Subject: Robot arm for machine tending and welding

We build production cells for small metalworking firms, for loading machines, welding and grinding. We need our own six-axis industrial robot arm, a mid-priced one, at about 400 a year.

It has to carry 12 kg, with the load's centre up to 100 mm in front of the tool flange and on its axis, at a reach of 1412 mm from the base axis to the wrist centre. It should weigh no more than 160 kg. We need at least 130°/s on the first four axes, 160°/s on the wrist bend and 200°/s on the flange. The base must sweep at least 300° and the wrist must bend at least 100° each way. It should return to a taught point within 0.1 mm.

It stands on the floor on our plinths, which have four M16 threads on a 304 mm square. Two 12 mm dowels stand on the lines of the threads, at diagonally opposite places: 127 mm from the centre fore and aft, 152 mm to the side. The foot, with everything fixed to it, must stay within 400 mm across and 550 mm deep, not counting our cable plugs. Tools fit a flange to ISO 9409-1-40-4-M6. We want at least ten signal wires for the gripper brought out on the arm.

The control cabinet stands apart and isn't part of this job. It runs on 220 V and gives the arm 4 kW. If the power fails, no axis may drop, and the arm must still know where it is when the power returns.

Our halls are dusty and get some spray, so we ask for IP43. Two complaints about other arms matter to us. A cable change mustn't mean unbolting the robot. And if a wrong program drives the base, shoulder or elbow into its end stop at full speed with the load on, no main part may be lost.

---

**What the shoulder has to hold**

The worst static case is the arm stretched level. I split the reach into 162 mm from the base axis J1 to the shoulder J2, 590 mm of upper arm, and a forearm with J4 155 mm above the elbow and the wrist 642 mm ahead of it: 162 + 590 + √(155² + 642²) = 1412 mm. The load's centre lies 126 + 100 mm beyond the wrist, so at J2 it brings 12 × 9.81 × 1.476 = 174 N m. With my estimate of the link masses, J2 holds about 474 N m and J3 about 163.

A parallel link could move the J3 motor and reducer, 14 kg, down to the shoulder. That saves 14 × 9.81 × 0.59 = 81 N m and leaves 393. The next smaller cycloidal reducer is rated 412 N m at 15 rpm, but only 412 × (15/24.8)^0.3 = 354 at full speed, so the link gains no smaller drive and costs pivots and range. I leave it out, and a balancer too.

J2 gets a compact size 60 reducer of 121:1, 600 N m at 15 rpm and 516 at full speed. A 1.9 kW motor gives 6 × 121 × 0.8 = 580 N m. J3 takes the same motor with a size 25 unit, 245 N m, or 211 at full speed. J1 carries no gravity; its peak of 1029 N m against about 79 kg m² at full stretch gives 13 rad/s², which is full speed in 0.2 s. One motor type serves all three.

The upper arm stands on one side only. Two cheeks would need a second bearing at each end and a wider turret, while these reducers have main bearings that take the tilting. The price is twist: 43 kg beyond the elbow, about 150 mm off the arm's middle, make 63 N m. I therefore make the arm a hollow box in ductile iron. J2's peak of 1200 N m acts on a 96 mm screw circle as 25 kN. At a friction of 0.15, six M12 must each clamp 28 kN, which is well within the 70 kN or so of class 12.9. The dowel stands in a radial slot and sets only the angle.

**Getting eight cables past J1**

A hollow J1 reducer would push the motor off the axis and add a gear stage. A harness wound round the pedestal can't be drawn out with the robot standing. So the motor stands on the axis over a solid reducer, and the cables run outside it in a 30 mm spring hose that makes one standing loop. The lower run lies on the base's floor, the upper run goes round with the turret, and the bend rolls along a nylon strip on the drum wall, half as far as J1 turns. Its tightest radius is 78 mm. The hose comes out through the deck and the connector box.

Further up, the harness crosses J2 and J3 near their axes, held by clamps behind a slot in the upper arm. A connector block in the elbow parts it, and a 12-pole M12 socket there serves the gripper.

**A wrist with its own motor**

An in-line J4 motor would block the cables, so a 200 W motor sits beside the axis and drives a hollow strain-wave unit by a toothed belt. It gives 0.64 × 120 × 0.7 = 53.8 N m, which I rate as 53; with the wrist bent square the load needs about 28.

J5 needs 12 × 9.81 × 0.226 = 27 N m for the load, about 28 with the wrist. A 100 W motor would give 0.32 × 100 × 0.7 = 22, so I use 150 W. The reducer then sets the limit, at 29.

J6 could be driven from behind by a belt and bevel gears, with their play right at the tool. I put a 100 W motor inside the wrist body, straight into its reducer. Its leads must then cross J5, so two flat ones wind as clock springs of two and a half turns on a spool that turns in the hollow pivot. J5's 120° each way winds them by a third of a turn.

**Stops that spare the castings**

The loaded arm brings about 268 J to J1's stop. A rigid stop would pass that into the castings, so a turret lug meets a 22 mm steel post that folds at about 12 kN, over 22 mm, and is then replaced. J2 and J3 meet polyurethane buffers. J2's take 345 J against an expected 320, J3's 155 against 125, as long as the drive is cut at the blow. All are met 2° past the working range.

**Making 400 a year**

At this number, sand castings suit the large bodies. They need draft, cores and 3 mm of stock on machined faces. Base, turret and upper arm are iron, for stiffness; elbow and forearm are A356, since their weight hangs furthest out. The wrist body, with walls down to 5 mm, is investment cast. The two side covers are alike, so 800 a year share one gravity die. Flat covers are laser-cut, and the pivot, pulleys and flange are turned. Motors, reducers, belts, seals, buffers and connectors are bought.

**Assembly and service**

The J1 reducer goes into the turret, and the turret onto the base, with screws from below through the hollow pedestal. The upper arm gets its buffers and both reducers at the bench, then joins the turret. The elbow follows, then the forearm with the finished wrist. The harness is laid in before the covers, with its plugs on, and split anchors, grommets and clamps close round it. J4's belt is gauged through a window in the elbow wall. Grease enters each main reducer at its output face and leaves from the motor side. A board in the connector box has places for two cells, which keep the encoders' turn counts.

**Against the brief**

- Payload: not yet shown, even as a held load. J2 holds 474 of 516 N m at full speed, J3 163 of 211, J4 28 of 53, J5 28 of 29. J2's 8% and J5's 3% in hand rest on estimated masses, so both sums must be redone with weighed parts before release; an axis that then fails needs a larger reducer. J5 has almost nothing left for a load further out, and its reducer's life in fast cycles is to be tested.
- Reach: met, 1412 mm.
- Mass: missed. I estimate 169 kg, 9 over; the iron castings are the price of stiffness. The base must be A356 too: its 35 kg or so of iron become 35 × 2.7 / 7.2 = 13, which brings the arm to about 147. Its stiffness, the stop post's socket and the seats under J1's screw heads must then be worked out anew, and the first arm weighed, as the 147 rests on estimates.
- Speed: met. Within the motors' 3000 rpm, J1 to J3 are rated 149°/s, J4 148, J5 178 and J6 225.
- Sweep and bend: met, 340° and 120° each way.
- Repeatability: to be tested. It hangs on the reducers' lost motion, not on the 17-bit encoders.
- Plinth: met in size. The foot is 355 mm across, and 497 mm deep over the sockets. Its 18 mm anchor holes stand on the 304 mm square, and its dowel holes at 127 and 152 mm, front right and rear left. The buyer must still confirm that diagonal.
- Flange: met. It has the standard's 50 mm spigot, threads, dowel hole and 25 mm centring recess. The flange's own screws stand on the same 25 mm. Under a recess 6 mm deep, cap heads would leave 11 - 6 - 4 = 1 mm of metal, and more thickness would load J5, so the screws are countersunk into the recess's floor. Their ways cut its wall into six lands of 4 mm, which centre the tool, and leave 1 mm beside the tool's threads.
- Gripper wires: met, 12.
- Supply: to be tested on a real cycle. J2 and J3 lifting together at full speed take (474 + 163) × 2.6 / 0.8 = 2.1 kW, but the motors' ratings add up to 6.15 kW, so the cabinet must share out the power.
- Power failure: not yet met. Every motor has a spring-applied brake, and an encoder that needs the two cells to keep its count. These, their holders and their fuse aren't in the model yet. J2's brake must hold 474 / 121 = 3.9 N m, to be compared with the maker's rating. Holding under load is to be tested.
- IP43: to be tested. The J1 joint is a labyrinth with a 0.8 mm gap, and the base has weep holes. These are 6.6 mm wide and would let in IP4X's 1 mm wire, so a wire screen of 0.8 mm mesh is glued under each. The test must also show that water still drains through them.
- Cable change: met. The harness is drawn out and fed in through the deck and the connector box, with the robot left bolted down.
- Crash: not yet met at J2, and to be tested on all three axes. J2's buffers have only 8% in hand, and a drive that pushed on at its peak would add 1200 × 0.21 = 250 J over their 12°, so it must cut out at the blow. At that peak the spare 25 J last 25 / (1200 × 2.6) = 8 ms, so J2 needs larger buffers, sized for the drive's real delay. J3's spare 30 J last 30 / (490 × 2.6) = 24 ms, and J1's post folds further while its drive pushes, so both must be worked out for that delay too. J1's post is used up.
- Price: not costed, which must be done before release. The turret's many cores are the likeliest trouble.

**Still open**

The model that follows lacks these changes:
- Base and J2's buffers: they alter castings and hold up release.
- Cells, holders and fuse of the battery board: without them the arm loses its place when the power fails.

design.py (build123d, millimetres) builds the pieces and their assembly, and ends with product, the parts list, where each made piece names the folder of its shop programs. Its other words: bodies: what moves as one, the first standing still; joins: how the copies of a body hold; joints: a tree, each at 0 in the pose drawn; flexible: thin and springy; couples: gears, screws, belts and cables; cables: drawn only; order: each copy with the way it comes from, and how far; show: about six seconds of the product at work; stands: false if it is held, hung or bolted down; mounted: what a wall, door or bench holds; in_place: wound, tied or threaded where it sits; yearly: how many are made in a year; spec: the ratings, loads, sizes and flows of such a product; drives: what moves each axis; tools: tool points with their payload; unit: two parts of one bought reducer or screw. Part 1 of 5:

FILE: design.py
import functools
import itertools
import math
from typing import NamedTuple

from build123d import *


# ---- Axes
J2_X, J2_Z = 162, 455
UPPER_ARM, ELBOW_RISE, FOREARM, TOOL_X = 590, 155, 642, 126
J3_Z = J2_Z + UPPER_ARM
J4_Z = J3_Z + ELBOW_RISE
J5_X = J2_X + FOREARM
J1_RANGE, J2_RANGE, J3_RANGE, OVERRUN = (-170, 170), (-92, 153), (-100, 80), 2  # the stops are met so many degrees past each end of a range

# ---- Shop allowances
DRAFT = 1.2  # degrees, on the walls of sand castings
STOCK, LEAD, FIT = 3, 0.5, 0.04  # machining stock; lead-in chamfer; play of a pilot
PITCH = {3: 0.5, 4: 0.7, 5: 0.8, 6: 1, 8: 1.25, 10: 1.5, 12: 1.75}
CLEAR = {3: 3.4, 4: 4.5, 5: 5.5, 6: 6.6, 8: 9, 10: 11, 12: 13.5}
HEAD = {3: 5.5, 4: 7, 5: 8.5, 6: 10, 8: 13, 10: 16, 12: 18}
KEY = {3: 2.5, 4: 3, 5: 4, 6: 5, 8: 6, 10: 8, 12: 10}
SUNK_HEAD = 2.24  # ISO 10642: head diameter over thread diameter
DOWEL_D, DOWEL_L, DOWEL_SLOT = 6, 16, 2  # the last: how far a dowel's slot is drawn out toward and from the pilot's axis
GASKET_T, GASKET_GAP, GASKET_WEB = 1.5, 1, 3.2  # closed-cell foam, squeezed by a third where the cover meets metal
LINER_T, LINER_GAP = 1, 0.8  # rubber sheet under a flat cover, and what its screws squeeze it to
GROMMET_OVER, GROMMET_LIP, GROMMET_LIP_T = 1.6, 3, 2  # a grommet is larger than its cast hole, and has a lip on each side of the wall
MARK_D, MARK_L = 3, 10  # the zero marks: a notch or hole on each side of a joint, which one pin lines up


# ---- Drives
class Cyclo(NamedTuple):
    """A two-stage cycloidal reducer; z = 0 is the flange's seat, +z points to the motor."""
    flange_d: float
    flange_t: float
    pilot_d: float
    pilot_l: float
    body_d: float
    body_l: float
    out_d: float
    out_l: float
    case_circle: float
    case_m: int
    case_grip: float
    out_circle: float
    out_m: int
    out_grip: float
    face_ring: float


class Servo(NamedTuple):
    """A servo motor; z = 0 is its flange, the shaft points to -z and the leads to +x."""
    frame: float
    corner_r: float
    flange_t: float
    stator_l: float
    brake_l: float
    encoder_l: float
    spigot_d: float
    spigot_l: float
    shaft_d: float
    shaft_l: float
    circle: float
    m: int
    bolts: int
    lead_z: float


class Pulley(NamedTuple):
    """A 5M pulley; z = 0 is the end of its hub, or the mouth of its cup (diameter, depth)."""
    teeth: int
    bore: float
    hub_d: float
    hub_l: float
    set_m: int
    set_l: float
    rim_at_hub: bool = True
    through: float = 0
    cup: tuple = ()


class Plug(NamedTuple):
    """A keyed right-angle plug with a coupling nut; z = 0 is the tip of its socket, and the cable leaves to +x."""
    thread_d: float
    body_d: float
    elbow_z: float
    tail_d: float
    tail_l: float


class Buffer(NamedTuple):
    """A polyurethane stop buffer on a stud; z = 0 is its seat, and y is where that lies on the upper arm."""
    d: float
    length: float
    m: int
    stud: float
    y: float


BIG = Cyclo(186, 24, 148, 14, 158, 49, 126, 53, 162, 6, 36, 96, 12, 52, 112)  # compact size 60 at J2; its face ring lies outside the through bolts
LOWEST = BIG._replace(body_d=148, out_m=10, face_ring=41)  # size 40 at J1, screwed from below into blind threads, which lie outside its face ring
SMALL = Cyclo(145, 24, 118, 9, 124, 55, 96, 63, 133, 6, 36, 72, 8, 55, 85)  # compact size 25 at J3
RATIO, WAVE_RATIO = 121, 80
CASE_BOLTS, OUT_BOLTS, OUT_SCREW_L, OUT_RECESS = 16, 6, 70, 2
MOTOR_FACE, GREASE_ROOM, GREASE_Z = 64, 45, 25  # above the reducer's seat
PLUG_M, PLUG_L, FINE = 8, 8, 1  # DIN 906 M8 x 1
SEAL_BORE, SEAL_D, SEAL_W, SEAL_LIP, SEAL_OVER = 35, 55, 8, 46, 0.3
PINION_TOP, PINION_STEP, PINION_END, PINION_D, BONDED_T = 57, 4, -26, 23, 1
SHAFT_KEY, SHAFT_KEY_L, CORD = 6, 36, 2
MAIN = Servo(130, 23, 12, 138, 50, 42, 110, 5, 22, 55, 145, 8, 4, 103)
MEDIUM = Servo(60, 6, 7, 62, 30, 23, 50, 3, 14, 30, 70, 5, 4, 50)
MINI = Servo(40, 3, 6, 54, 26, 20, 30, 2.5, 8, 25, 46, 4, 2, 32)  # 100 W at J6
MINI_LONG = MINI._replace(stator_l=66, lead_z=76)  # 150 W at J5
MAIN_NOTCH, CAP_D, CAP_FINS = 22, 88, 28
POWER_BOX, POWER_TIP, SIGNAL_TIP, SOCKET_D, LEAD_BOX = 40, 107, 80, 30, 6
POWER_PLUG, SIGNAL_PLUG, NUT_L, NUT_PITCH = Plug(SOCKET_D, 26, 24, 18, 28), Plug(SOCKET_D - 2, 18, 12, 14, 24), 10, 1.5
BELT_PITCH, BELT_W, BELT_T, PITCH_LINE = 5, 9, 1.7, 0.57  # HTD 5M
TEETH_W, RIM_T, RIM_RISE = 11, 1.5, 2.5
GROOVE_DEPTH, GROOVE_R, GROOVE_FLANK, TOOTH_TIP_R = 2.16, 1.56, 7, 0.48  # JB/T 7512.2, the groove of a 5M pulley: depth, root radius, lean of each flank, tip radius
J4_SMALL, J4_LARGE = Pulley(24, 14, 28, 8, 4, 6), Pulley(36, 38, 52, 20, 4, 6, through=29)
J5_SMALL, J5_LARGE = Pulley(20, 8, 20, 6.5, 3, 6), Pulley(25, 10, 0, 0, 3, 10, rim_at_hub=False, cup=(27, 5.5))

# ---- Base
FOOT, FOOT_T, FOOT_R, FOOT_PAD, RELIEF, SPOT_DEPTH = 355, 28, 25, 80, 3, 2
ANCHOR, ANCHOR_D, ANCHOR_SPOT, FOOT_DOWEL_X, FOOT_DOWEL_D = 152, 18, 32, 127, 12
DRUM_R, DRUM_WALL, BASE_FLOOR, SKIRT_LOW, SKIRT_GAP = 164, 9, 16, 175, 0.8
DRUM_TOP = SKIRT_LOW - SKIRT_GAP
LIP_R, LIP_TOP = 158, 178  # a lip on the drum runs in a rebate of the turret's skirt, as a labyrinth
TUNNEL_X, TUNNEL_W, TUNNEL_TOP = -210, 250, 124
J1_SEAT = 183
PEDESTAL_R, PEDESTAL_WALL, PEDESTAL_T, WEEP_CIRCLE = 72, 10, 20, 184
WEEP_SCREEN_D, WEEP_SCREEN_T, WEEP_MESH = 14, 0.6, 0.8  # a wire screen under each weep hole keeps out the 1 mm wire of IP4X
PEDESTAL_TOP = J1_SEAT - BIG.out_l + OUT_RECESS
# The J1 stop is a ductile post that gives way, and is renewed after a crash. Struck 52 above its root, it bears J1's peak torque at 275 MPa; it folds at 12 kN,
# and so takes the 268 J of the loaded arm at full reach and speed in 22 mm, or 7 degrees. Its socket is then pressed with 150 MPa
STOP_X, STOP_D, STOP_FOOT, STOP_ROOT, STOP_TOP = -186, 22, 84, 126, 190
STOP_NECK, STOP_SLEEVE_D, STOP_SLEEVE_L, STOP_GAP, STOP_SCREW_Z = 19, 25, 20, 26, 104
STOP_BOSS, STOP_BOSS_TOP = 47, 158
GREASE_PORT_X, GREASE_PORT_Z, GREASE_PORT_L, GROOVE = 118, 7, 17, (8, 10.5)  # J1's grease tube lies in a groove (width, height) under the foot
TUBE_D, FITTING_D, FITTING_L, FITTING_THREAD_L, FITTING_POCKET = 6, 11, 14, 6, (18, 46, 13.5)
HOSE_D, HOSE_ANCHOR_D, HOSE_ANCHOR_L, HOSE_ANCHOR_T, HOSE_ANCHOR_EDGE = 30, 40, 16, 4, 5  # the spring hose round J1's harness, and its two anchors
LOOP_R, LOOP_BEARING = 138, 15  # the hose's loop stands against the drum's wall, and has its bend at this bearing
WEAR_T, WEAR_LOW, WEAR_W, WEAR_ARC = 1, 23, 150, 240  # a nylon strip, bonded with epoxy, lines the wall wherever the bend rolls

# ---- Connector box
BOX_W, BOX_LOW, BOX_TOP, BOX_BACK, BOX_T, BOX_R, BACK_T = 300, 9, 164, -297, 2, 8, 3
BOX_BOLTS, BOX_STOP_D = [(y, z) for y in (-108, 108) for z in (24, 108)], 12  # the tray bears on a stop round each screw, not on its gasket
BOX_POSTS = [(y, z) for y in (-142, 142) for z in (20, 156)]
POST_D, POST_PIN, POST_NECK = 12, 6, 8
BOX_GASKET_T, BOX_GAP = 3, 2  # thicker than the others, for the scatter of a welded rim
BOX_WAY, ENTRY_SCREWS = (58, 60, 64, 50), (72, 54)  # y, z, width, height of the way into the base, and the screws of the anchor that seals it
SOCKETS = {"Power socket": (101, 86, 35, 86, 32, 103), "Encoder socket": (25, 86, 35, 114, 32, 130), "User socket": (-58, 102, 54, 36, 64, 44)}  # y, z, cut-out, screw spacing
SOCKET_H, SOCKET_FLANGE, SOCKET_EDGE, SOCKET_WALL, INSERT_L, PEG_D, PEG_L = 22, 4, 5.5, 3, 9, 6, 5  # the bulkhead housings for these cut-outs and screws
EARTH_AT, EARTH_D, EARTH_L, EARTH_THREAD_L, EARTH_WASHER_D = (-37, 52), 14, 22, 11, 24
EARTH_STUD, EARTH_BOSS_D = (-14, 32), 14  # a boss on the base, masked from the paint, in a window of tray and gasket
EARTH_WASHER_T, EARTH_LUG_T, EARTH_LUG_RISE, EARTH_LUG_L = 0.6, 0.8, 11, 14
BOARD_AT, BOARD_W, BOARD_H, BOARD_T, BOARD_INSET, STANDOFF_L = (-76, 66), 90, 68, 1.6, 4.5, 8  # its standoffs lie within the tray's gasket

# ---- Turret
SKIRT_TOP, TURRET_FLOOR, TURRET_PARTING, TURRET_WALL = 232, 219, 218, 8
DECK_TOP, DECK_T, DECK_FRONT, HUB_R, WELL_R = 268, 2.5, 2, 97, 87.5
BULGE_R, BULGE_LOW, BULGE_RIGHT, BULGE_LEFT = 222, 193, -95, 87
WING_Y, WING_X, WING_ROOT, WING_BOW = -196, -87, -141, (-134, -152)
DECK_LEFT = [(-152, 87), (-127, 105), (-72, 128), (-72, 54)]
DECK_SCREWS = [(-207, -56), (-200, 77), (-85, -187), (-9, -187), (-9, -104), (-66, -66), (-90, -21), (-80, 117)]
SIDE_T, SIDE_SCREWS, TIE_HOLES = 2.5, [(22, 285), (90, 247), (77, 226), (16, 225), (-80, 225)], [(31, 259), (64, 239)]
HATCH_X, HATCH_Z, HATCH_W, HATCH_H, HATCH_DEPTH, HATCH_SCREW = -173, 230, 28, 44, 4, 31
HATCH_BOSS = 15  # inside the wall, so that the upper screw hole stays blind
PORT_AT, PORT_D, PAD_SLOPE, PAD_TILT, PAD_W, LEDGE_Y, LEDGE_H, LEDGE_HOLES = (69, -164, 285), 42, 30, 16, 90, 35, 10, 78
CRADLE_Y, CRADLE_BACK, CRADLE_R = -107, -70, 100
CRADLE = [(6, 266), (86, 404), (141, 385), (129, 280), (118, 212), (60, 212), (6, 225)]
CRADLE_ROOM = [(54, 238), (54, 326), (80, 370), (124, 346), (119, 280), (112, 238)]
WEDGE, WEDGE_RUN = [(96, 319), (186, 215), (160, 209), (60, 209), (60, 319)], (38, 47)
WEDGE_ROOM, WEDGE_ROOM_L = [(100, 240), (100, 300), (122, 300), (174, 240)], 45
LEG_X, LEG_W, FRAME_W = 71, 94, 116
FRAME = [(177, 315), (240, 402), (250, 412), (226, 272), (204, 230), (196, 230), (218, 272)]
LEG = [(LEG_X, 222), (LEG_X, 455), (235, 430), (249, 412), (225, 272), (203, 230), (165, 195), (140, 195)]
WINDOW_W, WINDOW_LOW, WINDOW_TOP = 62, 288, 384
SHOULDER_R, SHOULDER_Y = 93, 50
EYE, EYE_HOLE, EYE_T = [(73, 460), (73, 592), (190, 538)], [(86, 515), (86, 570), (140, 549)], 14
MARK_PAD, MARK_TOP = 30, 553
GUARD, GUARD_Y, GUARD_T, GUARD_HOLE = [(-62, 222), (-62, 352), (-50, 374), (45, 374), (105, 222)], 110, 10, 38
J1_PORT_R, LEG_WEEP = 77, (150, 241)
LEAD_WAY_Z, LEAD_WAY_D = 252, 32  # a notch that the deck cover closes, so that the leads are laid in with their plugs on
RISER_R, RISER_Z, RISER_SCREWS, RISER_LUG = 133, 210, 54, (20, 18)  # the hose's upper anchor hangs between two lugs, under the deck cover
HUB_RIB = (55, 118, 12)  # from x, to x, thickness; the hose passes outside it
LUG_X, LUG_W, LUG_LOW, LUG_HOLE_Z = 212, 32, 178, 206
LUG_FLANK = round(-STOP_X * math.sin(math.radians(180 - J1_RANGE[1] - OVERRUN)) - STOP_SLEEVE_D / 2, 1)  # half the lug's width where it meets the stop, milled from the J1 axis
LUG_FLANK_TOP, LUG_RELIEF = STOP_TOP + 3, 14

# ---- Upper arm: origin on J2
ARM_PARTING, ARM_WALL, ARM_BEVEL = -150, 6.5, 7
ARM_ROWS = [(10, 67, -173, -106), (100, 64, -176, -111), (200, 60, -179, -114), (300, 55, -182, -117), (400, 51, -184, -120), (450, 49, -185, -122), (495, 47, -185, -131), (540, 46, -185, -135), (588, 45, -185, -135)]  # z, half width, outer y, inner y
LOW_R, LOW_RIM, LOW_FLOOR, HEAD_RIM = 68.5, -156, -138, 8
TOP_R, TOP_RIM, TOP_FLOOR, PEAK_H, PEAK_W = 60, -172, -163, 42, 30
LOW_OVAL, TOP_OVAL, ARM_SLOT = (46, 94, 50), (570, 72, 42), (325, 43, 100)  # z, width, height
TOP_BOSSES, LOW_BOSSES = (426, 35, 22, -202), (235, 32, 20, -188)  # z, half spacing, diameter, face y
ARM_PAD = [(-38, 424), (-29, 470), (26, 452), (40, 424)]
ARM_LUG, ARM_SIDE_PAD = (450, 56, 26, -87), (412, 52, 63)  # z, width, height, face y; z, height, x
J3_SEAT = -70
OPENING_R, HEAD_EDGE_R = 2.5, (4, 2)  # the edges of the ovals and the slot; of a head, outside and inside its rim
# Squeezed to half, a buffer of 95 Shore A bears 11 MPa on average. J2's takes 345 J; at full speed the loaded arm and its rotor bring 220, and gravity 100 more over the stroke of 12 degrees.
# J3's takes 155 J, of 125 that come. A drive's peak torque presses its buffer with 8 MPa
J2_BUFFER, J3_BUFFER, BUFFER_DRAFT = Buffer(40, 50, 10, 14, -90), Buffer(30, 40, 8, 12, -95), 2
J2_LUG_TOP, J2_LUG_W, J2_BUFFERS_ALONG = 170, 84, (36, 50)  # the last: places on the cradle's rear and front face
J3_LUG_W = 44  # at its foot
ARM_CLAMP_PITCH, CLAMP_SEAT_Y, CLAMP_SEAT_DEPTH, CLAMP_PAD = 58, -136, 2.5, 4  # both clamps stand behind the slot, each in a milled seat
CLAMP_SPAN, CLAMP_W, CLAMP_T, CLAMP_BORE, CLAMP_RISE, CLAMP_WALL, CLAMP_GRIP = 29, 36, 12, 22, 14, 4, 23.5
CLAMP_FOOT_H, CLAMP_PLAY = 4, 0.2
ARM_EARTH, ARM_EARTH_WALL, ARM_EARTH_BOSS = (13, -130, ARM_SLOT[0]), 13, 13  # a spot-faced boss between the clamps, masked from the paint
HUB_BACKS, HUB_INLETS, HUB_RELIEFS = (-134, -156), ((20, 30), (20, UPPER_ARM - 14)), (80, 58)  # the grease inlets of J2 and J3, behind the ovals

# ---- Elbow: origin on J3
BARREL_R, BARREL_END, BARREL_NOSE, ELBOW_WALL = 67, 203, 63, 7
ELBOW_BACK, ELBOW_FRONT, ELBOW_FLOOR, ELBOW_SIDE, ROOF, ELBOW_COVER_T = -53, 142, 85, 114, 26, 3
J3_DRUM = (81, 78.5)
WEB = [(-50, 92), (140, 92), (141, 76), (64, -42), (-50, 20)]
HOOD_R, HOOD_FROM, HOOD_TO, HOOD_Y, HOOD_WALL = (80, 110), 29, 64, -110, 6
BACK_STOP_FROM, BACK_STOP_TO, BACK_STOP_Y = -HOOD_FROM, -8, -108  # a lug in the hood's track, which stops J3 backward while the harness is still clear of the upper arm
ELBOW_PORT_D, ELBOW_PORT_Y = 62, -78
PADS_X, PAD_SPAN, PAD_D, PAD_TOP = (-30, 121), 36, 24, 224
ELBOW_SCREWS = [(107, 93), (-60, 93), (107, 170), (0, 214), (-52, 184), (-10, 92)]
ELBOW_BOSS, ELBOW_STOP = 13, 8  # the cover bears on a stop round each screw, not on its gasket
J4_SEAT, J4_BULKHEAD, J4_PILOT, J4_RING_D, J4_RING_L, J4_BODY_D = 160, 146, 64, 110, 23, 88
J4_FIXED_CIRCLE, J4_OUT_CIRCLE, J4_BOLTS, J4_OUT_PILOT = 77, 102, 12, 62
J4_RECESS, NECK_SPIGOT = 2, 1.5  # the forearm's spigot stays clear of the floor of the unit's recess, so that its flange alone bears
J4_MOTOR, J4_PLATE_X, J4_PLATE_T, J4_PULLEY_X = (74, 126), 98, 6, 100
J4_BOSSES = [(50, 173), (85, 164), (28, 107)]
SLEEVE_D, SLEEVE_BORE, SLEEVE_L, SLEEVE_RIM, SLEEVE_RIM_T, SLEEVE_PLAY = 26, 22, 104, 50, 3, 0.2
JUNCTION, JUNCTION_X, JUNCTION_SCREWS, JUNCTION_EAR, JUNCTION_LUG = (36, 32, 84), 24, (104, 199), 5, 11  # depth, width, height; it stands on two lugs, its sockets to the cover
ELBOW_EARTH_X, ELBOW_EARTH = 64, (-48, 163)  # a lug on the right wall, for the earth lead
J3_LEAD_WAY, J3_LEAD_WAY_D, USER_AT, USER_D, USER_PITCH, USER_SPOT = (-35, 147), 26, (-38, 112), 16, 1.5, (22, 2)  # in the left wall
BELT_WINDOW_AT, BELT_WINDOW, BELT_COVER, BELT_COVER_SCREWS = (115, 130), (26, 48), (40, 74), [(0, -31), (0, 31)]  # in the left wall

# ---- Forearm and wrist: origin at the wrist centre
NECK_BACK, NECK_FLANGE_D, NECK_FLANGE_T, NECK_D, NECK_BORE, RIB_T = -437, 124, 14, 60, 44, 14
FORK_R, FORK_L, FORK_W, FORK_WALL, FORK_RIM = 52.5, 272, 112, 7, 42
THROAT_X, THROAT_W, NAME_PAD, NOSE_TAB = -90, 80, (-178, 46, 100, 2), (62, 16)
COVER_R, COVER_FLAT_R, COVER_BAND, COVER_H, COVER_WALL, COVER_LIP = 51.5, 39, 7, 27, 3.5, 1.5
COVER_SCREW_R, COVER_SCREW_ANGLE = 46.5, 35
J5_SEAT, J5_PILOT, J5_FLANGE_D, J5_FLANGE_T, J5_CIRCLE, J5_BOLTS = -53, 63, 79, 7, 71, 8
J5_OUT_Y, J5_OUT_D, J5_OUT_CIRCLE, J5_OUT_SCREWS, J5_DOWEL_D, J5_DOWEL_L = -27, 50, 36, 8, 4, 10
J5_CASE_END, J5_LID, J5_BOSS, J5_SHAFT_END = 21, (56, -11), (26, -17), -24  # from the seat: 37 over output and lid, and the boss of the input bearing
J5_MOTOR_X, J5_PLATE, J5_SLOTS, J5_PULLEY_Y = -181, (64, 80, 4), (44, 68), -57
BEARING_BORE, BEARING_D, BEARING_W, BEARING_LIP, BEARING_FLOAT = 40, 52, 7, 48, 0.6  # 6808; the reducer locates J5, so the outer ring finds its own depth, and is bonded there
PIVOT_D, PIVOT_BORE, PIVOT_SHOULDER, PIVOT_FLANGE_D, PIVOT_FLANGE_T, PIVOT_CIRCLE = 53, 33, 44, 76, 4, 64
J6_BLOCK, J6_BLOCK_X, J6_BLOCK_SCREWS = (20, 28, 30), -88, 40  # the plugs of the J6 motor, on the left cheek
FLAT_LEAD_T, FLAT_LEAD_W = 2, 8  # the two flat leads of the J6 motor
SPOOL_BORE, SPOOL_D, SPOOL_RIM_D, SPOOL_RIM_T, SPOOL_PLAY, SPOOL_WINDOW = 27, 40, 72, 1.2, 0.6, 16  # their spool
SPOOL_END, SPOOL_SCREW_Y, SPOOL_SCREW_SUNK, SPOOL_GROMMET_Y, SPOOL_GROMMET_L = 21.5, 25, 1.5, 38, 6
LEAD_CLAMP_AT, LEAD_CLAMP, LEAD_CLAMP_WALL, LEAD_CLAMP_SPAN, LEAD_CLAMP_EAR = (-47, 27), (10, 6, 21), 2.5, 19, 4  # x, z; length, width and height of its way
WRIST_R, WRIST_W, WRIST_FRONT, TAIL_X, TAIL_W, TAIL_H = 45, 75, 67, -65, 68, 79
WRIST_ROOM, WRIST_POCKET, NOSE_T, NOSE_STEP = (-21.5, 28, 68), (59, 71, 8), 10, 3  # right wall, left wall, height
NOSE_RINGS, RING_GROOVE = (34, 46), (2.5, 1.5)  # O-rings under the J6 motor and reducer, and their grooves
NOSE_SCREWS = [(a * y, b * z) for y, z in ((33.5, 33), (33.5, 40.5), (25, 40.5)) for a in (-1, 1) for b in (-1, 1)]
J6_FLANGE_D, J6_FLANGE_T, J6_CIRCLE, J6_BOLTS, J6_PILOT, J6_BODY_D, J6_BODY_L = 73, 7, 65, 12, 38, 54, 35
J6_OUT_D, J6_OUT_L, J6_OUT_CIRCLE = 36, 38, 25
J6_LID_D, J6_LID_L, J6_LID_CIRCLE, J6_LID_SCREWS, J6_LID_HEAD = 58, 9, 53, 12, 3  # the lid that holds the reducer's seal, and its sunk screws
TOOL_D, TOOL_CIRCLE, TOOL_BORE, TOOL_RECESS = 50, 40, 10, 1.5
TOOL_CENTRE = (25, 6)  # diameter and depth of the recess that centres the tool; the flange's own screws are sunk into its floor


# ---- Features
class Holes(NamedTuple):
    """Holes that go down from a plane. thread: the tapped depth; bore: (diameter, depth) of a counterbore; sink: the diameter of a countersink; fine: the pitch, if not coarse."""
    name: str
    plane: Plane
    points: list
    d: float
    depth: float
    thread: float = 0
    bore: tuple = ()
    sink: float = 0
    reamed: bool = False
    above: float = 0
    flat: bool = False
    fine: float = 0

    @property
    def pitch(self):
        return self.fine or PITCH[self.d]


class Seat(NamedTuple):
    """A round recess below a plane. cored: the hole that is there before; above: metal over the plane that goes with it."""
    name: str
    plane: Plane
    d: float
    depth: float
    cored: float = 0
    lead: float = LEAD
    above: float = 0


class Flat(NamedTuple):
    """A face that is cut down to a plane, inside an outline."""
    name: str
    plane: Plane
    outline: Sketch
    above: float = STOCK
    island: float = 0


def polar(r, angle):
    return r * math.cos(math.radians(angle)), r * math.sin(math.radians(angle))


def ring(d, count, start=0):
    return [polar(d / 2, start + 360 * k / count) for k in range(count)]


def corners(w, h, x=0, y=0):
    return [(x + a * w / 2, y + b * h / 2) for a in (-1, 1) for b in (-1, 1)]


def between(rows, at):
    """The values of a table between two of its rows."""
    a, b = next((a, b) for a, b in zip(rows, rows[1:]) if at <= b[0] + 1e-6)
    return [u + (v - u) * (at - a[0]) / (b[0] - a[0]) for u, v in zip(a[1:], b[1:])]


def flipped(plane):
    return Plane(plane.origin, plane.x_dir, -plane.z_dir)


def level(z, x=0, y=0):
    return Plane((x, y, z))


def side(y, x=0, z=0):
    """Looks to -y; its coordinates are x and z."""
    return Plane((x, y, z), (1, 0, 0), (0, -1, 0))


def front(x, y=0, z=0):
    """Looks to +x; its coordinates are y and z."""
    return Plane((x, y, z), (0, 1, 0), (1, 0, 0))


def behind(plane, points):
    """The same plane and points, seen from the other side."""
    return flipped(plane), [(u, -v) for u, v in points]


def polygon(points, r=0):
    with BuildSketch() as s:
        area = sum(a[0] * b[1] - b[0] * a[1] for a, b in zip(points, [*points[1:], points[0]]))
        Polygon(*(points if area > 0 else points[::-1]), align=None)
        if r:
            fillet(s.vertices(), r)
    return s.sketch


def rectangle(w, h, r=0, x=0, y=0):
    return polygon([(x - w / 2, y - h / 2), (x + w / 2, y - h / 2), (x + w / 2, y + h / 2), (x - w / 2, y + h / 2)], r)


def discs(d, points=((0, 0),)):
    with BuildSketch() as s:
        with Locations(*points):
            Circle(d / 2)
    return s.sketch


def slot(length, d, x=0, y=0, angle=0):
    with BuildSketch() as s:
        with Locations((x, y)):
            SlotCenterToCenter(length, d, rotation=angle)
    return s.sketch


def arch(d, rise):
    """A circle that runs on, straight, to a flat side so far above its centre."""
    return slot(2 * rise, d, 0, rise, 90) & rectangle(2 * d, 2 * d + rise, 0, 0, rise / 2 - d) if rise else discs(d)


def notch(d, x, y, centre):
    """A slot that leads from a point away from a centre."""
    angle = math.degrees(math.atan2(y - centre[1], x - centre[0]))
    u, v = polar(d, angle)
    return slot(2 * d, d, x + u, y + v, angle)


def prism(sketch, plane, height, draft=0, mode=Mode.ADD):
    """Extrudes a sketch from a plane; draft narrows it as it goes."""
    placed = plane * sketch if height > 0 else flipped(plane) * sketch.mirror(Plane.XZ)
    way = plane.z_dir * (1 if height > 0 else -1)
    faces = [f if f.normal_at().dot(way) > 0 else -f for f in placed.faces()]
    extrude(faces, abs(height), dir=way, taper=draft, mode=mode)


def spindle(profile, plane=Plane.XY, mode=Mode.ADD):
    """Revolves an (r, z) outline about a plane's normal."""
    revolve(Plane(plane.origin, plane.x_dir, -plane.y_dir) * polygon(profile), Axis(plane.origin, plane.z_dir), mode=mode)


def blend(part, r, keep=lambda edge: True):
    """Fillets the inside corners that the last feature has made."""
    fillet([edge for edge in part.edges(Select.NEW) if keep(edge)], r)


def steps(*rounds, bore=0):
    """The outline of a stepped shaft from (diameter, from, to), in rising z."""
    return [(bore / 2, rounds[0][1]), *((d / 2, z) for d, *ends in rounds for z in ends), (bore / 2, rounds[-1][2])]


def tapped(name, plane, points, m, thread, **more):
    return Holes(name, plane, points, m, thread + 2 * PITCH[m], thread, **more)


def zero_mark(plane, points, depth=MARK_L, above=0):
    return Holes("zero mark", plane, points, MARK_D, depth, above=above, flat=True)


def machine(features):
    """Takes holes, seats and flats off the part that is being built."""
    for f in features:
        if isinstance(f, Flat):
            with BuildSketch() as s:
                add(f.outline)
                if f.island:
                    Circle(f.island / 2, mode=Mode.SUBTRACT)
            prism(s.sketch, f.plane, f.above + 1, mode=Mode.SUBTRACT)
        elif isinstance(f, Seat):
            r, top = f.d / 2, f.above + 0.01
            mouth = [(r, -f.lead), (r + f.lead, 0), (r + f.lead, top)] if f.lead else [(r, top)]
            spindle([(0, -f.depth), (r, -f.depth), *mouth, (0, top)], f.plane, Mode.SUBTRACT)
        else:
            r, top = f.d / 2, f.above + 0.01
            mouth = [(r, top)]
            if f.bore:
                mouth = [(r, -f.bore[1]), (f.bore[0] / 2, -f.bore[1]), (f.bore[0] / 2, top)]
            if f.sink:
                mouth = [(r, r - f.sink / 2), (f.sink / 2, 0), (f.sink / 2, top)]
            foot = [(r, -f.depth)]
            if f.thread and f.depth > f.thread + 3 * f.pitch:
                core = (f.d - f.pitch) / 2
                foot = [(core, -f.depth), (core, -f.thread), (r, -f.thread)]
            with BuildPart() as hole:
                spindle([(0, -f.depth), *foot, *mouth, (0, top)])
            add([f.plane.location * Pos(*p) * hole.part for p in f.points], mode=Mode.SUBTRACT)


def threads(features):
    """The tapped holes of a bought unit, for the parts list."""
    spot = lambda f, p, z: [round(v, 3) for v in f.plane.from_local_coords((*p, z))]
    return [{"male": False, "d": f.d, "pitch": f.pitch, "from": spot(f, p, 0), "to": spot(f, p, -f.thread)} for f in features if isinstance(f, Holes) and f.thread for p in f.points]


def seats(plane, points, z=0):
    return [plane.location * Pos(*p, z) for p in points]


# ---- Frames of the three main joints: on the reducer's seat, z to the motor, x to its sockets
J1 = Plane((0, 0, J1_SEAT), (0, 1, 0), (0, 0, 1))
J2 = Plane((J2_X, -SHOULDER_Y, J2_Z), (-1, 0, 0), (0, 1, 0))
J3_IN_ELBOW = Plane((0, J3_SEAT, 0), (-1, 0, 0), (0, 1, 0))
J2_IN_ARM = Plane((0, -SHOULDER_Y, 0), (-1, 0, 0), (0, 1, 0))
J3_IN_ARM = Plane((0, J3_SEAT, UPPER_ARM), (-1, 0, 0), (0, 1, 0))
J3 = Plane((J2_X, J3_SEAT, J3_Z), (-1, 0, 0), (0, 1, 0))


def case_bolts(unit):
    return ring(unit.case_circle, CASE_BOLTS, 180 / CASE_BOLTS)


def out_bolts(unit):
    return ring(unit.out_circle, OUT_BOLTS, 180 / OUT_BOLTS)


def out_dowel(unit):
    return [(unit.out_circle / 2, 0)]


def motor_bolts(motor):
    return ring(motor.circle, motor.bolts, 45)


def grease_room(unit, joint):
    # The cored room behind a reducer
    r = unit.pilot_d / 2
    spindle([(0, -12), (r - STOCK, -12), (r - STOCK, unit.pilot_l + 4), (r - 8, unit.pilot_l + 9), (r - 8, GREASE_ROOM - 4), (r - 12, GREASE_ROOM), (SEAL_LIP / 2 - STOCK, GREASE_ROOM), (SEAL_LIP / 2 - STOCK, MOTOR_FACE + 12), (0, MOTOR_FACE + 12)], joint)


def reducer_seat(unit, joint, face_d):
    # Face and pilot bore for a reducer's case, and the bore behind them from which the motor's seat is centred
    out = flipped(joint)
    return [Seat("reducer face", out.offset(STOCK), face_d, STOCK, unit.pilot_d - 2 * STOCK, lead=0), Seat("reducer pilot", out, unit.pilot_d, unit.pilot_l + 2, unit.pilot_d - 2 * STOCK, lead=1),
            Seat("centring bore", out.offset(-GREASE_ROOM), SEAL_LIP, 4, SEAL_LIP - 2 * STOCK)]


def motor_seat(joint, above):
    # Face, pilot, seal seat and threads for a 130 frame motor
    face, pilot = joint.offset(MOTOR_FACE), MAIN.spigot_l + 1
    return [Flat("motor face", face, rectangle(MAIN.frame + 4, MAIN.frame + 4, MAIN.corner_r + 2), above),
            Seat("motor pilot", face, MAIN.spigot_d, pilot, SEAL_LIP - 2 * STOCK),
            Seat("seal seat", face.offset(-pilot), SEAL_D, SEAL_W + 2, SEAL_LIP - 2 * STOCK),
            tapped("motor screws", face, motor_bolts(MAIN), MAIN.m, 16)]


def case_screw_holes(unit, joint):
    return (Holes("case screws", *behind(joint, case_bolts(unit)), CLEAR[unit.case_m], unit.case_grip),
            Holes("case screw heads", joint.offset(MOTOR_FACE), case_bolts(unit), HEAD[unit.case_m] + 1, MOTOR_FACE - unit.case_grip, above=2 * STOCK, flat=True))


def output_seat(unit, joint):
    # Face and recess for a reducer's output. The recess centres it, and its dowel, in a radial slot, sets only the angle
    rim, floor, depth = joint.offset(OUT_RECESS - unit.out_l), joint.offset(-unit.out_l), DOWEL_L / 2 + 2
    return [Flat("hub face", rim, discs(unit.out_d + 46)), Seat("output pilot", rim, unit.out_d, OUT_RECESS),
            Flat("dowel slot", floor.offset(-depth), slot(DOWEL_SLOT, DOWEL_D + FIT, *out_dowel(unit)[0]), depth)]


def grease_port(name, joint, angle, r, room_r):
    """Grease goes in at a reducer's output face, passes its discs and bearings, and comes out of the room behind it, here."""
    way = joint.x_dir * math.cos(math.radians(angle)) + joint.y_dir * math.sin(math.radians(angle))
    mouth = Plane(joint.origin + joint.z_dir * GREASE_Z + way * r, z_dir=way)
    return Holes(name, mouth, [(0, 0)], PLUG_M, r - room_r + 2, 12, above=2, fine=FINE)


# ---- Base
PEDESTAL_UNDER = flipped(J1.offset(-BIG.out_l - PEDESTAL_T))
ANCHORS, WEEP_HOLES = corners(2 * ANCHOR, 2 * ANCHOR), ring(WEEP_CIRCLE, 6)
TUNNEL_END = front(TUNNEL_X + LINER_GAP)
BOX_STOPS, TUNNEL_BOLTS = behind(front(TUNNEL_X), BOX_BOLTS)
EARTH_POINTS, TUNNEL_FIELD = behind(TUNNEL_END, [EARTH_STUD])[1], rectangle(TUNNEL_W + 60, TUNNEL_TOP + 60, 0, 0, -TUNNEL_TOP / 2)
TUNNEL_BOSSES = discs(BOX_STOP_D, TUNNEL_BOLTS) + discs(EARTH_BOSS_D, EARTH_POINTS)
STOP_WALL, ENTRY_BOLTS = STOP_X - STOP_D / 2 - TUNNEL_END.origin.X + 1, corners(*ENTRY_SCREWS, *BOX_WAY[:2])
J1_INLET = Holes("J1 grease inlet", flipped(side(FOOT / 2, GREASE_PORT_X, GREASE_PORT_Z)), [(0, 0)], PLUG_M, GREASE_PORT_L, GREASE_PORT_L, fine=FINE)
DRUM_INSIDE = [(BASE_FLOOR, DRUM_R - DRUM_WALL + 2), (DRUM_TOP + 20, DRUM_R - DRUM_WALL - 1)]  # z, radius
GROOVE_ENDS = [(40, -40), (GREASE_PORT_X, -GREASE_PORT_X)]
BASE_CUTS = {
    "jig": [Holes("weep holes", flipped(level(RELIEF)), WEEP_HOLES, CLEAR[6], BASE_FLOOR - RELIEF), J1_INLET],
    "under": [Flat("feet", flipped(level(0)), rectangle(FOOT + 60, FOOT + 60), STOCK), Holes("anchors", flipped(level(0)), ANCHORS, ANCHOR_D, FOOT_T),
              Holes("foot dowels", *behind(level(0), [(FOOT_DOWEL_X, -ANCHOR), (-FOOT_DOWEL_X, ANCHOR)]), FOOT_DOWEL_D, FOOT_T, reamed=True),
              Holes("reducer screws", PEDESTAL_UNDER, [(u, -v) for u, v in out_bolts(BIG)], CLEAR[10], PEDESTAL_T, bore=(18, SPOT_DEPTH)),
              Holes("grease way", PEDESTAL_UNDER, [(0, 0)], PLUG_M, PEDESTAL_T + OUT_RECESS + STOCK, 12, bore=(FITTING_D + 3, SPOT_DEPTH), fine=FINE),
              Flat("tube groove", flipped(level(GROOVE[1])), slot(math.dist(*GROOVE_ENDS), GROOVE[0], *(sum(ends) / 2 for ends in zip(*GROOVE_ENDS)), -45), GROOVE[1]),
              Flat("fitting pocket", flipped(level(FITTING_POCKET[2])), rectangle(*FITTING_POCKET[:2], 3.2, GREASE_PORT_X, GREASE_PORT_L + FITTING_POCKET[1] / 2 - FOOT / 2), FITTING_POCKET[2])],
    "top": [Seat("drum rim", level(LIP_TOP + STOCK), 2 * DRUM_R + 6, STOCK, 2 * (DRUM_R - DRUM_WALL) - 6, lead=0), Flat("rim shoulder", level(DRUM_TOP), discs(2 * LIP_R + 40), LIP_TOP - DRUM_TOP, island=2 * LIP_R),
            *output_seat(LOWEST, J1), zero_mark(level(DRUM_TOP), [(0, 0.5 - DRUM_R)], above=LIP_TOP - DRUM_TOP),
            Holes("anchor spot faces", level(FOOT_T), ANCHORS, ANCHOR_SPOT, SPOT_DEPTH, flat=True),
            Flat("gap of the stop post", level(STOP_ROOT), slot(2 * STOP_GAP, STOP_GAP, STOP_X, 0, 90), STOP_BOSS_TOP - STOP_ROOT), Holes("stop post seat", level(STOP_ROOT), [(STOP_X, 0)], STOP_D, STOP_ROOT - STOP_FOOT, flat=True)],
    "back": [Flat("box stops", BOX_STOPS, TUNNEL_FIELD, 2 * STOCK - LINER_GAP), Flat("gasket land", flipped(TUNNEL_END), TUNNEL_FIELD - TUNNEL_BOSSES, LINER_GAP),
             tapped("box screws", BOX_STOPS, TUNNEL_BOLTS, 6, 12), tapped("earth screw", BOX_STOPS, EARTH_POINTS, 5, 12), tapped("anchor screws", *behind(TUNNEL_END, ENTRY_BOLTS), 5, 10),
             Holes("stop screw", *behind(TUNNEL_END, [(0, STOP_SCREW_Z)]), 6, STOP_WALL, STOP_WALL)],
}


@functools.cache
def base_skin():
    with BuildPart() as p:
        prism(rectangle(FOOT, FOOT, FOOT_R), level(RELIEF), FOOT_T - RELIEF, DRAFT)
        fillet(p.edges().group_by(Axis.Z)[-1], 2)
        with BuildPart(mode=Mode.PRIVATE) as tunnel:
            prism(rectangle(150, TUNNEL_W + 2, 0, TUNNEL_END.origin.X - 2 * STOCK + 75), level(RELIEF), TUNNEL_TOP - RELIEF, DRAFT)
            fillet(tunnel.edges().group_by(Axis.Z)[-1].filter_by(Axis.X), 6)
        with BuildPart(mode=Mode.PRIVATE) as drum:
            spindle([(0, RELIEF), (DRUM_R + 3, RELIEF), (DRUM_R - 0.7, LIP_TOP + STOCK), (0, LIP_TOP + STOCK)])
            add(tunnel.part)
            blend(drum, 10, lambda edge: edge.center().Z > RELIEF + 1)
        add(drum.part)
        blend(p, 5, lambda edge: abs(edge.center().Z - FOOT_T) < 0.01)
        with BuildSketch() as pads:
            add(rectangle(FOOT - 1, FOOT - 1, FOOT_R))
            Rectangle(FOOT - 2 * FOOT_PAD, FOOT, mode=Mode.SUBTRACT)
            Rectangle(FOOT, FOOT - 2 * FOOT_PAD, mode=Mode.SUBTRACT)
        prism(pads.sketch, level(RELIEF), -RELIEF - STOCK, 3)
        prism(slot(20, STOP_BOSS, 10), level(TUNNEL_TOP - 2, STOP_X), STOP_BOSS_TOP + 2 - TUNNEL_TOP, 3)  # block of the J1 stop
    return p.part


@functools.cache
def base_room():
    # The ring round the pedestal in which the harness's loop rolls, the tunnel to the box, and the hollow of the pedestal.
    # Spray that gets in leaves by the weep holes
    top, under = PEDESTAL_TOP + STOCK, PEDESTAL_UNDER.origin.Z
    with BuildPart() as p:
        with BuildSketch(Plane.XZ) as section:
            add(polygon([(0, DRUM_TOP + 20), (0, top), (PEDESTAL_R, top), (PEDESTAL_R + 6, BASE_FLOOR), *((r, z) for z, r in DRUM_INSIDE)]))
            fillet(section.vertices().group_by(Axis.Y)[0], 6)
        revolve(axis=Axis.Z)
        prism(rectangle(TUNNEL_W - 2 * DRUM_WALL - 2, TUNNEL_TOP - BASE_FLOOR - 12, 8, 0, (TUNNEL_TOP + BASE_FLOOR) / 2 - 4), front(TUNNEL_X + 18), 96)
        prism(rectangle(*BOX_WAY[2:], 10, *BOX_WAY[:2]), front(TUNNEL_X - 25), 45)
        prism(slot(20, STOP_BOSS, -10), level(STOP_FOOT - 8, STOP_X), TUNNEL_TOP - STOP_FOOT, mode=Mode.SUBTRACT)  # socket of the stop post
        r = PEDESTAL_R - PEDESTAL_WALL
        spindle([(0, -20), (r + 7, -20), (r, under - 3), (r - 3, under), (0, under)])
    return p.part


def make_base():
    with BuildPart() as p:
        add(base_skin())
        add(base_room(), mode=Mode.SUBTRACT)
        for features in BASE_CUTS.values():
            machine(features)
    return p.part


def stop_post_profile():
    r, neck, length = (STOP_D - FIT) / 2, STOP_NECK / 2, STOP_TOP - STOP_FOOT
    return [(0, 0), (r - LEAD, 0), (r, LEAD), (r, length - STOP_SLEEVE_L), (neck, length - STOP_SLEEVE_L), (neck, length - 1), (neck - 1, length), (0, length)]


def make_stop_post():
    with BuildPart() as p:
        spindle(stop_post_profile())
    return p.part


def make_tube(d, bore, length):
    with BuildPart() as p:
        spindle(steps((d, 0, length), bore=bore))
    return p.part


def make_wear_strip():
    wall = [(*between(DRUM_INSIDE, z), z) for z in (WEAR_LOW, WEAR_LOW + WEAR_W)]
    with BuildPart() as p:
        revolve(Plane.XZ.rotated((0, 0, -WEAR_ARC / 2)) * polygon([*wall, *((r - WEAR_T, z) for r, z in wall[::-1])]), Axis.Z, WEAR_ARC)
    return p.part


def make_weep_screen():
    return make_plate(discs(WEEP_SCREEN_D) - discs(WEEP_MESH, [(0, 0), *ring(2.6, 6), *ring(5.2, 12)]), WEEP_SCREEN_T)


def make_entry_anchor():
    # Two halves that close round the hose
    with BuildPart() as p:
        prism(rectangle(*(span + 2 * HOSE_ANCHOR_EDGE for span in ENTRY_SCREWS), HOSE_ANCHOR_EDGE), Plane.XY, HOSE_ANCHOR_T)
        prism(discs(HOSE_ANCHOR_D), Plane.XY, -HOSE_ANCHOR_L)
        machine([Holes("hose", level(HOSE_ANCHOR_T), [(0, 0)], HOSE_D, HOSE_ANCHOR_T + HOSE_ANCHOR_L), Holes("screws", level(HOSE_ANCHOR_T), corners(*ENTRY_SCREWS), CLEAR[5], HOSE_ANCHOR_T)])
    return p.part


def make_riser_anchor():
    # The same halves and insert, lying between two ears
    mouth = side(-HOSE_ANCHOR_L / 2, 0, HOSE_ANCHOR_T)
    with BuildPart() as p:
        prism(rectangle(RISER_SCREWS + 2 * HOSE_ANCHOR_EDGE, HOSE_ANCHOR_L, HOSE_ANCHOR_EDGE), Plane.XY, HOSE_ANCHOR_T)
        prism(discs(HOSE_ANCHOR_D), mouth, -HOSE_ANCHOR_L)
        machine([Holes("hose", mouth, [(0, 0)], HOSE_D, HOSE_ANCHOR_L), Holes("screws", level(HOSE_ANCHOR_T), RISER_BOLTS, CLEAR[5], HOSE_ANCHOR_T)])
    return p.part


def make_grease_fitting():
    with BuildPart() as p:
        spindle(steps((PLUG_M, -FITTING_THREAD_L, 0), (FITTING_D, 0, FITTING_L), bore=3))
        prism(discs(TUBE_D), level(4), FITTING_L, mode=Mode.SUBTRACT)
        hex_socket(4, 4, 4)
    return p.part


# ---- Connector box: built in the base's coordinates
BOX_H, BOX_IN = BOX_TOP - BOX_LOW, BOX_BACK + BACK_T
BOX_RIM = BOX_IN + BOX_GAP
BOARD_HOLES = corners(BOARD_W - 2 * BOARD_INSET, BOARD_H - 2 * BOARD_INSET)
STANDOFF_D, CELL_X, CELL_Y, BATTERY_PLUG = 4.2, -19, 12, -37
HOLDER_PEGS = [(CELL_X + u, y + v) for y in (-CELL_Y, CELL_Y) for u, v in ((2.75, 6), (49.25, -6))]  # Keystone 2460 holders for AA cells


def box_outline(inset=0, low=BOX_LOW):
    with BuildSketch() as s:
        add(rectangle(BOX_W - 2 * inset, BOX_TOP - inset - low, 0, 0, (BOX_TOP - inset + low) / 2))
        fillet(s.vertices().group_by(Axis.Y)[-1], BOX_R - inset)
    return s.sketch


def make_box_hood():
    with BuildPart() as p:
        with BuildSketch(front(BOX_RIM)):
            add(box_outline())
            add(box_outline(BOX_T, 0), mode=Mode.SUBTRACT)
        extrude(amount=TUNNEL_X - BOX_RIM)
    return p.part


def tunnel_holes(screw_d):
    with BuildSketch() as s:
        add(rectangle(*BOX_WAY[2:], 10, *BOX_WAY[:2]))
        add(slot(EARTH_LUG_RISE, EARTH_BOSS_D + 1, EARTH_STUD[0], EARTH_STUD[1] + EARTH_LUG_RISE / 2, 90))
        add(discs(screw_d, BOX_BOLTS))
        add(discs(CLEAR[6], [(0, STOP_SCREW_Z)]))
        add(discs(CLEAR[5], ENTRY_BOLTS))
    return s.sketch


def tray_gasket_outline():
    low, top = BOX_LOW + 2 * BOX_T, TUNNEL_TOP - GASKET_WEB
    return rectangle(TUNNEL_W - 2 * GASKET_WEB, top - low, 6, 0, (low + top) / 2) - tunnel_holes(BOX_STOP_D + 1)


def make_tray_gasket():
    return make_plate(tray_gasket_outline(), LINER_T)


def tray_wall():
    with BuildSketch() as s:
        add(box_outline(BOX_T, BOX_LOW + 2 * BOX_T))
        add(tunnel_holes(CLEAR[6]), mode=Mode.SUBTRACT)
        add(discs(POST_PIN + 0.2, BOX_POSTS), mode=Mode.SUBTRACT)
        add(discs(STANDOFF_D, [(BOARD_AT[0] + u, BOARD_AT[1] + v) for u, v in BOARD_HOLES]), mode=Mode.SUBTRACT)
    return s.sketch


def make_box_tray():
    x, z = TUNNEL_X - 2 * BOX_T, BOX_LOW + 2 * BOX_T
    with BuildPart() as p:
        with BuildSketch(Plane.XZ):
            with Locations((x, z)):
                Circle(2 * BOX_T)
                Circle(BOX_T, mode=Mode.SUBTRACT)
                Rectangle(2 * BOX_T, 2 * BOX_T, align=(Align.MIN, Align.MAX), mode=Mode.INTERSECT)
            add(rectangle(x - BOX_RIM, BOX_T, 0, (x + BOX_RIM) / 2, BOX_LOW + BOX_T / 2))
        extrude(amount=BOX_W / 2 - BOX_T, both=True)
        prism(tray_wall(), front(TUNNEL_X), -BOX_T)
    return p.part


POST_L = TUNNEL_X - BOX_T - BOX_IN
POST_THREAD = tapped("plate screw", flipped(level(0)), [(0, 0)], 4, 11)
POST_PROFILE = steps((POST_NECK, 0, BOX_GAP), (POST_D, BOX_GAP, POST_L), (POST_PIN, POST_L, POST_L + BOX_T))


def make_box_post():
    with BuildPart() as p:
        spindle(POST_PROFILE)
        machine([POST_THREAD])
    return p.part


SOCKET_SCREWS = [p for y, z, *_, span_y, span_z in SOCKETS.values() for p in corners(span_y, span_z, y, z)]
BACK_HOLES = [Holes("plate screws", *behind(level(0), BOX_POSTS), CLEAR[4], BACK_T, sink=4 * SUNK_HEAD), Holes("socket screws", *behind(level(0), SOCKET_SCREWS), 4, BACK_T, BACK_T)]


def back_outline():
    with BuildSketch() as s:
        add(box_outline())
        for y, z, w, h, *_ in SOCKETS.values():
            add(rectangle(w, h, 2, y, z), mode=Mode.SUBTRACT)
        add(discs(EARTH_D + 0.3, [EARTH_AT]), mode=Mode.SUBTRACT)
    return s.sketch


def make_plate(outline, thickness, features=()):
    with BuildPart() as p:
        prism(outline, Plane.XY, thickness)
        machine(features)
    return p.part


def make_connector_plate():
    return make_plate(back_outline(), BACK_T, BACK_HOLES)

def box_gasket_outline():
    """One sheet lines the plate, and the rim of the box presses it."""
    with BuildSketch() as s:
        add(back_outline())
        for d, points in ((POST_NECK + 0.5, BOX_POSTS), (CLEAR[5], SOCKET_SCREWS), (EARTH_WASHER_D + 1, [EARTH_AT])):
            add(discs(d, points), mode=Mode.SUBTRACT)
    return s.sketch


def make_box_gasket():
    return make_plate(box_gasket_outline(), BOX_GASKET_T)


def make_socket(size):
    # A bulkhead housing with its insert, and four pegs for the levers of the cable's hood
    w, h, span_y, span_z = size[2:]
    with BuildPart() as p:
        prism(rectangle(span_y + 2 * SOCKET_EDGE, span_z + 2 * SOCKET_EDGE, 4), Plane.XY, SOCKET_FLANGE)
        prism(rectangle(w + 2 * SOCKET_WALL, h + 2 * SOCKET_WALL, 6), Plane.XY, SOCKET_H)
        prism(discs(PEG_D, [(way * h / 4, SOCKET_H - 9) for way in (-1, 1)]), front(-w / 2 - SOCKET_WALL - PEG_L), w + 2 * (SOCKET_WALL + PEG_L))
        prism(rectangle(w, h, 3), level(SOCKET_H), -6, mode=Mode.SUBTRACT)
        prism(rectangle(w - 1, h - 1, 2), Plane.XY, -INSERT_L)
        prism(discs(2.5, [(u, 7 * k) for u in (-9, 0, 9) for k in range(-int(h / 14) + 1, int(h / 14))]), level(SOCKET_H), -12, mode=Mode.SUBTRACT)
        machine([Holes("screws", level(SOCKET_FLANGE), corners(span_y, span_z), CLEAR[4], SOCKET_FLANGE)])
    return p.part


EARTH_TAIL = [tapped("lug screw", level(EARTH_L), [(0, 0)], 5, 8.5)]


def make_earth_socket():
    with BuildPart() as p:
        spindle(steps((EARTH_D + 4, -BACK_T - 1.5, -BACK_T), (EARTH_D, -BACK_T, EARTH_THREAD_L), (10, EARTH_THREAD_L, EARTH_L)))
        prism(discs(6), level(-BACK_T - 1.5), 15, mode=Mode.SUBTRACT)
        machine(EARTH_TAIL)
    return p.part


def make_earth_lug():
    with BuildPart() as p:
        prism(discs(10) + slot(EARTH_LUG_RISE, 6, 0, EARTH_LUG_RISE / 2, 90) - discs(5.3), Plane.XY, EARTH_LUG_T)
        prism(discs(6, [(0, EARTH_LUG_RISE)]), Plane.XY, EARTH_LUG_L)
    return p.part


def make_battery_board():
    return make_plate(rectangle(BOARD_W, BOARD_H), BOARD_T, [Holes("screws", level(BOARD_T), BOARD_HOLES, 3.2, BOARD_T), Holes("pegs", level(BOARD_T), HOLDER_PEGS, 2.65, BOARD_T)])


# ---- Turret: built in the base's coordinates
def on_bulge(y, r=BULGE_R):
    return -math.sqrt(r * r - y * y), y


def deck_plan(inset=0, wing=True, side_y=WING_Y, front_x=DECK_FRONT):
    """The cable deck from above: the bulge to the rear, and the wing that leads round to the right."""
    r, right, left = BULGE_R - inset, BULGE_RIGHT + inset, BULGE_LEFT - inset
    root, tip = (WING_ROOT + inset, right), (WING_X + 0.4 * inset, side_y + inset)
    edge = [(x + a * inset, y + b * inset) for (x, y), (a, b) in zip(DECK_LEFT, ((0.3, -1), (0.5, -0.9), (-1, -1.4), (-1, 0)))]
    with BuildSketch() as s:
        with BuildLine():
            ThreePointArc(on_bulge(left, r), (-r, 0), on_bulge(right, r))
            if wing:
                Line(on_bulge(right, r), root)
                ThreePointArc(root, (WING_BOW[0] + 0.9 * inset, WING_BOW[1] + 0.4 * inset), tip)
                Polyline(tip, (front_x, tip[1]), (front_x, 0), *edge[::-1], on_bulge(left, r))
            else:
                Polyline(on_bulge(right, r), (-100, right), (-100, left), on_bulge(left, r))
        make_face()
    return s.sketch


SLOPE_WAY = Vector(math.cos(math.radians(PAD_SLOPE)), 0, -math.sin(math.radians(PAD_SLOPE)))
SLOPE_UP = Vector(-SLOPE_WAY.Z, 0, SLOPE_WAY.X)
PAD = Plane(PORT_AT, SLOPE_WAY, SLOPE_UP * math.cos(math.radians(PAD_TILT)) + Vector(0, -math.sin(math.radians(PAD_TILT)), 0))
LEAD_WALL = Vector(*DECK_LEFT[2]) - Vector(*DECK_LEFT[1])
LEAD_WAY = Plane(Vector(*DECK_LEFT[1], LEAD_WAY_Z) + LEAD_WALL * 0.38, LEAD_WALL, (-LEAD_WALL.Y, LEAD_WALL.X, 0))
LEAD_NOTCH = Plane(LEAD_WAY.origin, -LEAD_WAY.x_dir, LEAD_WAY.z_dir)
RISER, RISER_BOLTS = level(RISER_Z, -RISER_R), [(-RISER_SCREWS / 2, 0), (RISER_SCREWS / 2, 0)]
J1_OUTLET = Holes("J1 grease outlet", level(J1_SEAT + MOTOR_FACE + STOCK, -J1_PORT_R), [(0, 0)], PLUG_M, MOTOR_FACE + STOCK - GREASE_ROOM + 2, 12, fine=FINE)
J2_OUTLET = grease_port("J2 grease outlet", J2, 90, MARK_TOP - J2_Z, BIG.pilot_d / 2 - 8)


def duct_point(along, up):
    p = Vector(PORT_AT) + SLOPE_WAY * along + SLOPE_UP * up
    return p.X, p.Z


def side_outline():
    low, top, edge = TURRET_PARTING + 1, DECK_TOP + LINER_GAP + DECK_T, (WING_Y - PORT_AT[1]) * math.tan(math.radians(PAD_TILT))
    down_to = lambda along, z: duct_point(along, (z - duct_point(along, 0)[1]) / SLOPE_UP.Z)
    return polygon([(WING_X, low), down_to(PAD_W / 2, low), duct_point(PAD_W / 2, edge), duct_point(-PAD_W / 2, edge), down_to(-PAD_W / 2, top), (WING_X, top)], 1)


LUG_CUTS = [[(x, way * (LUG_FLANK + LUG_RELIEF / 2)) for x in (LUG_X + LUG_RELIEF, DRUM_R + 1 + LUG_RELIEF / 2)] for way in (-1, 1)]
FIXTURE_HOLES = [(x, y) for x, y in ring(BIG.case_circle, CASE_BOLTS, 180 / CASE_BOLTS) if abs(x) < 20 and (x > 0 or y > 0)]  # three case screws' holes run through
TURRET_CUTS = {
    "under": [Seat("skirt rim", flipped(level(SKIRT_LOW - STOCK)), 2 * DRUM_R + 6, STOCK, 2 * (DRUM_R - DRUM_WALL) - 8, lead=0), *reducer_seat(BIG, J1, BIG.flange_d + 12),
              tapped("case screws", *behind(J1, case_bolts(BIG)), BIG.case_m, 14), Seat("lip rebate", flipped(level(SKIRT_LOW)), 2 * (LIP_R + 1), LIP_TOP + 1 - SKIRT_LOW, 2 * (DRUM_R - DRUM_WALL) - 8, lead=0),
              zero_mark(*behind(level(SKIRT_LOW), [(0, 0.5 - DRUM_R)]))],
    "lug": [Flat("flank of the stop lug", flipped(level(LUG_FLANK_TOP)), slot(tip - root, LUG_RELIEF, (tip + root) / 2, -y), LUG_FLANK_TOP - LUG_LOW) for (tip, y), (root, _) in LUG_CUTS],
    "fixture": [Holes("fixture holes", level(J1_SEAT + MOTOR_FACE + STOCK), FIXTURE_HOLES, 5, MOTOR_FACE + STOCK - 14)],
    "top": [Flat("deck", level(DECK_TOP), polygon([(-250, -222), (DECK_FRONT + 1, -222), (DECK_FRONT + 1, -40), (-40, 30), (-66, 40), (-66, 150), (-250, 150)], 10.5)),
            *motor_seat(J1, STOCK), J1_OUTLET, tapped("cover screws", level(DECK_TOP), DECK_SCREWS, 3, 8)],
    "right": [Flat("side face", side(WING_Y), rectangle(300, 150, 0, 0, 255), STOCK + 2), tapped("side plate screws", side(WING_Y), SIDE_SCREWS, 3, 8), *reducer_seat(BIG, J2, 2 * SHOULDER_R + 2), case_screw_holes(BIG, J2)[0],
              zero_mark(side(-LEG_W / 2), [(J2_X, MARK_TOP)], above=1)],
    "left": [*motor_seat(J2, STOCK), case_screw_holes(BIG, J2)[1]],
    "jig": [J2_OUTLET, tapped("anchor screws", RISER, RISER_BOLTS, 5, 10), tapped("lug hole", front(LUG_X), [(0, LUG_HOLE_Z)], 6, 10),
            tapped("ledge holes", Plane(PAD.from_local_coords((0, LEDGE_Y, LEDGE_H / 2)), PAD.x_dir, -PAD.y_dir), [(-LEDGE_HOLES / 2, 0), (LEDGE_HOLES / 2, 0)], 4, 7),
            tapped("hatch holes", side(BULGE_RIGHT), [(HATCH_X, HATCH_Z + k * HATCH_SCREW) for k in (-1, 1)], 4, 6, above=1),
            Holes("weep hole", *behind(side(LEG_W / 2), [LEG_WEEP]), 5, 11)],
}
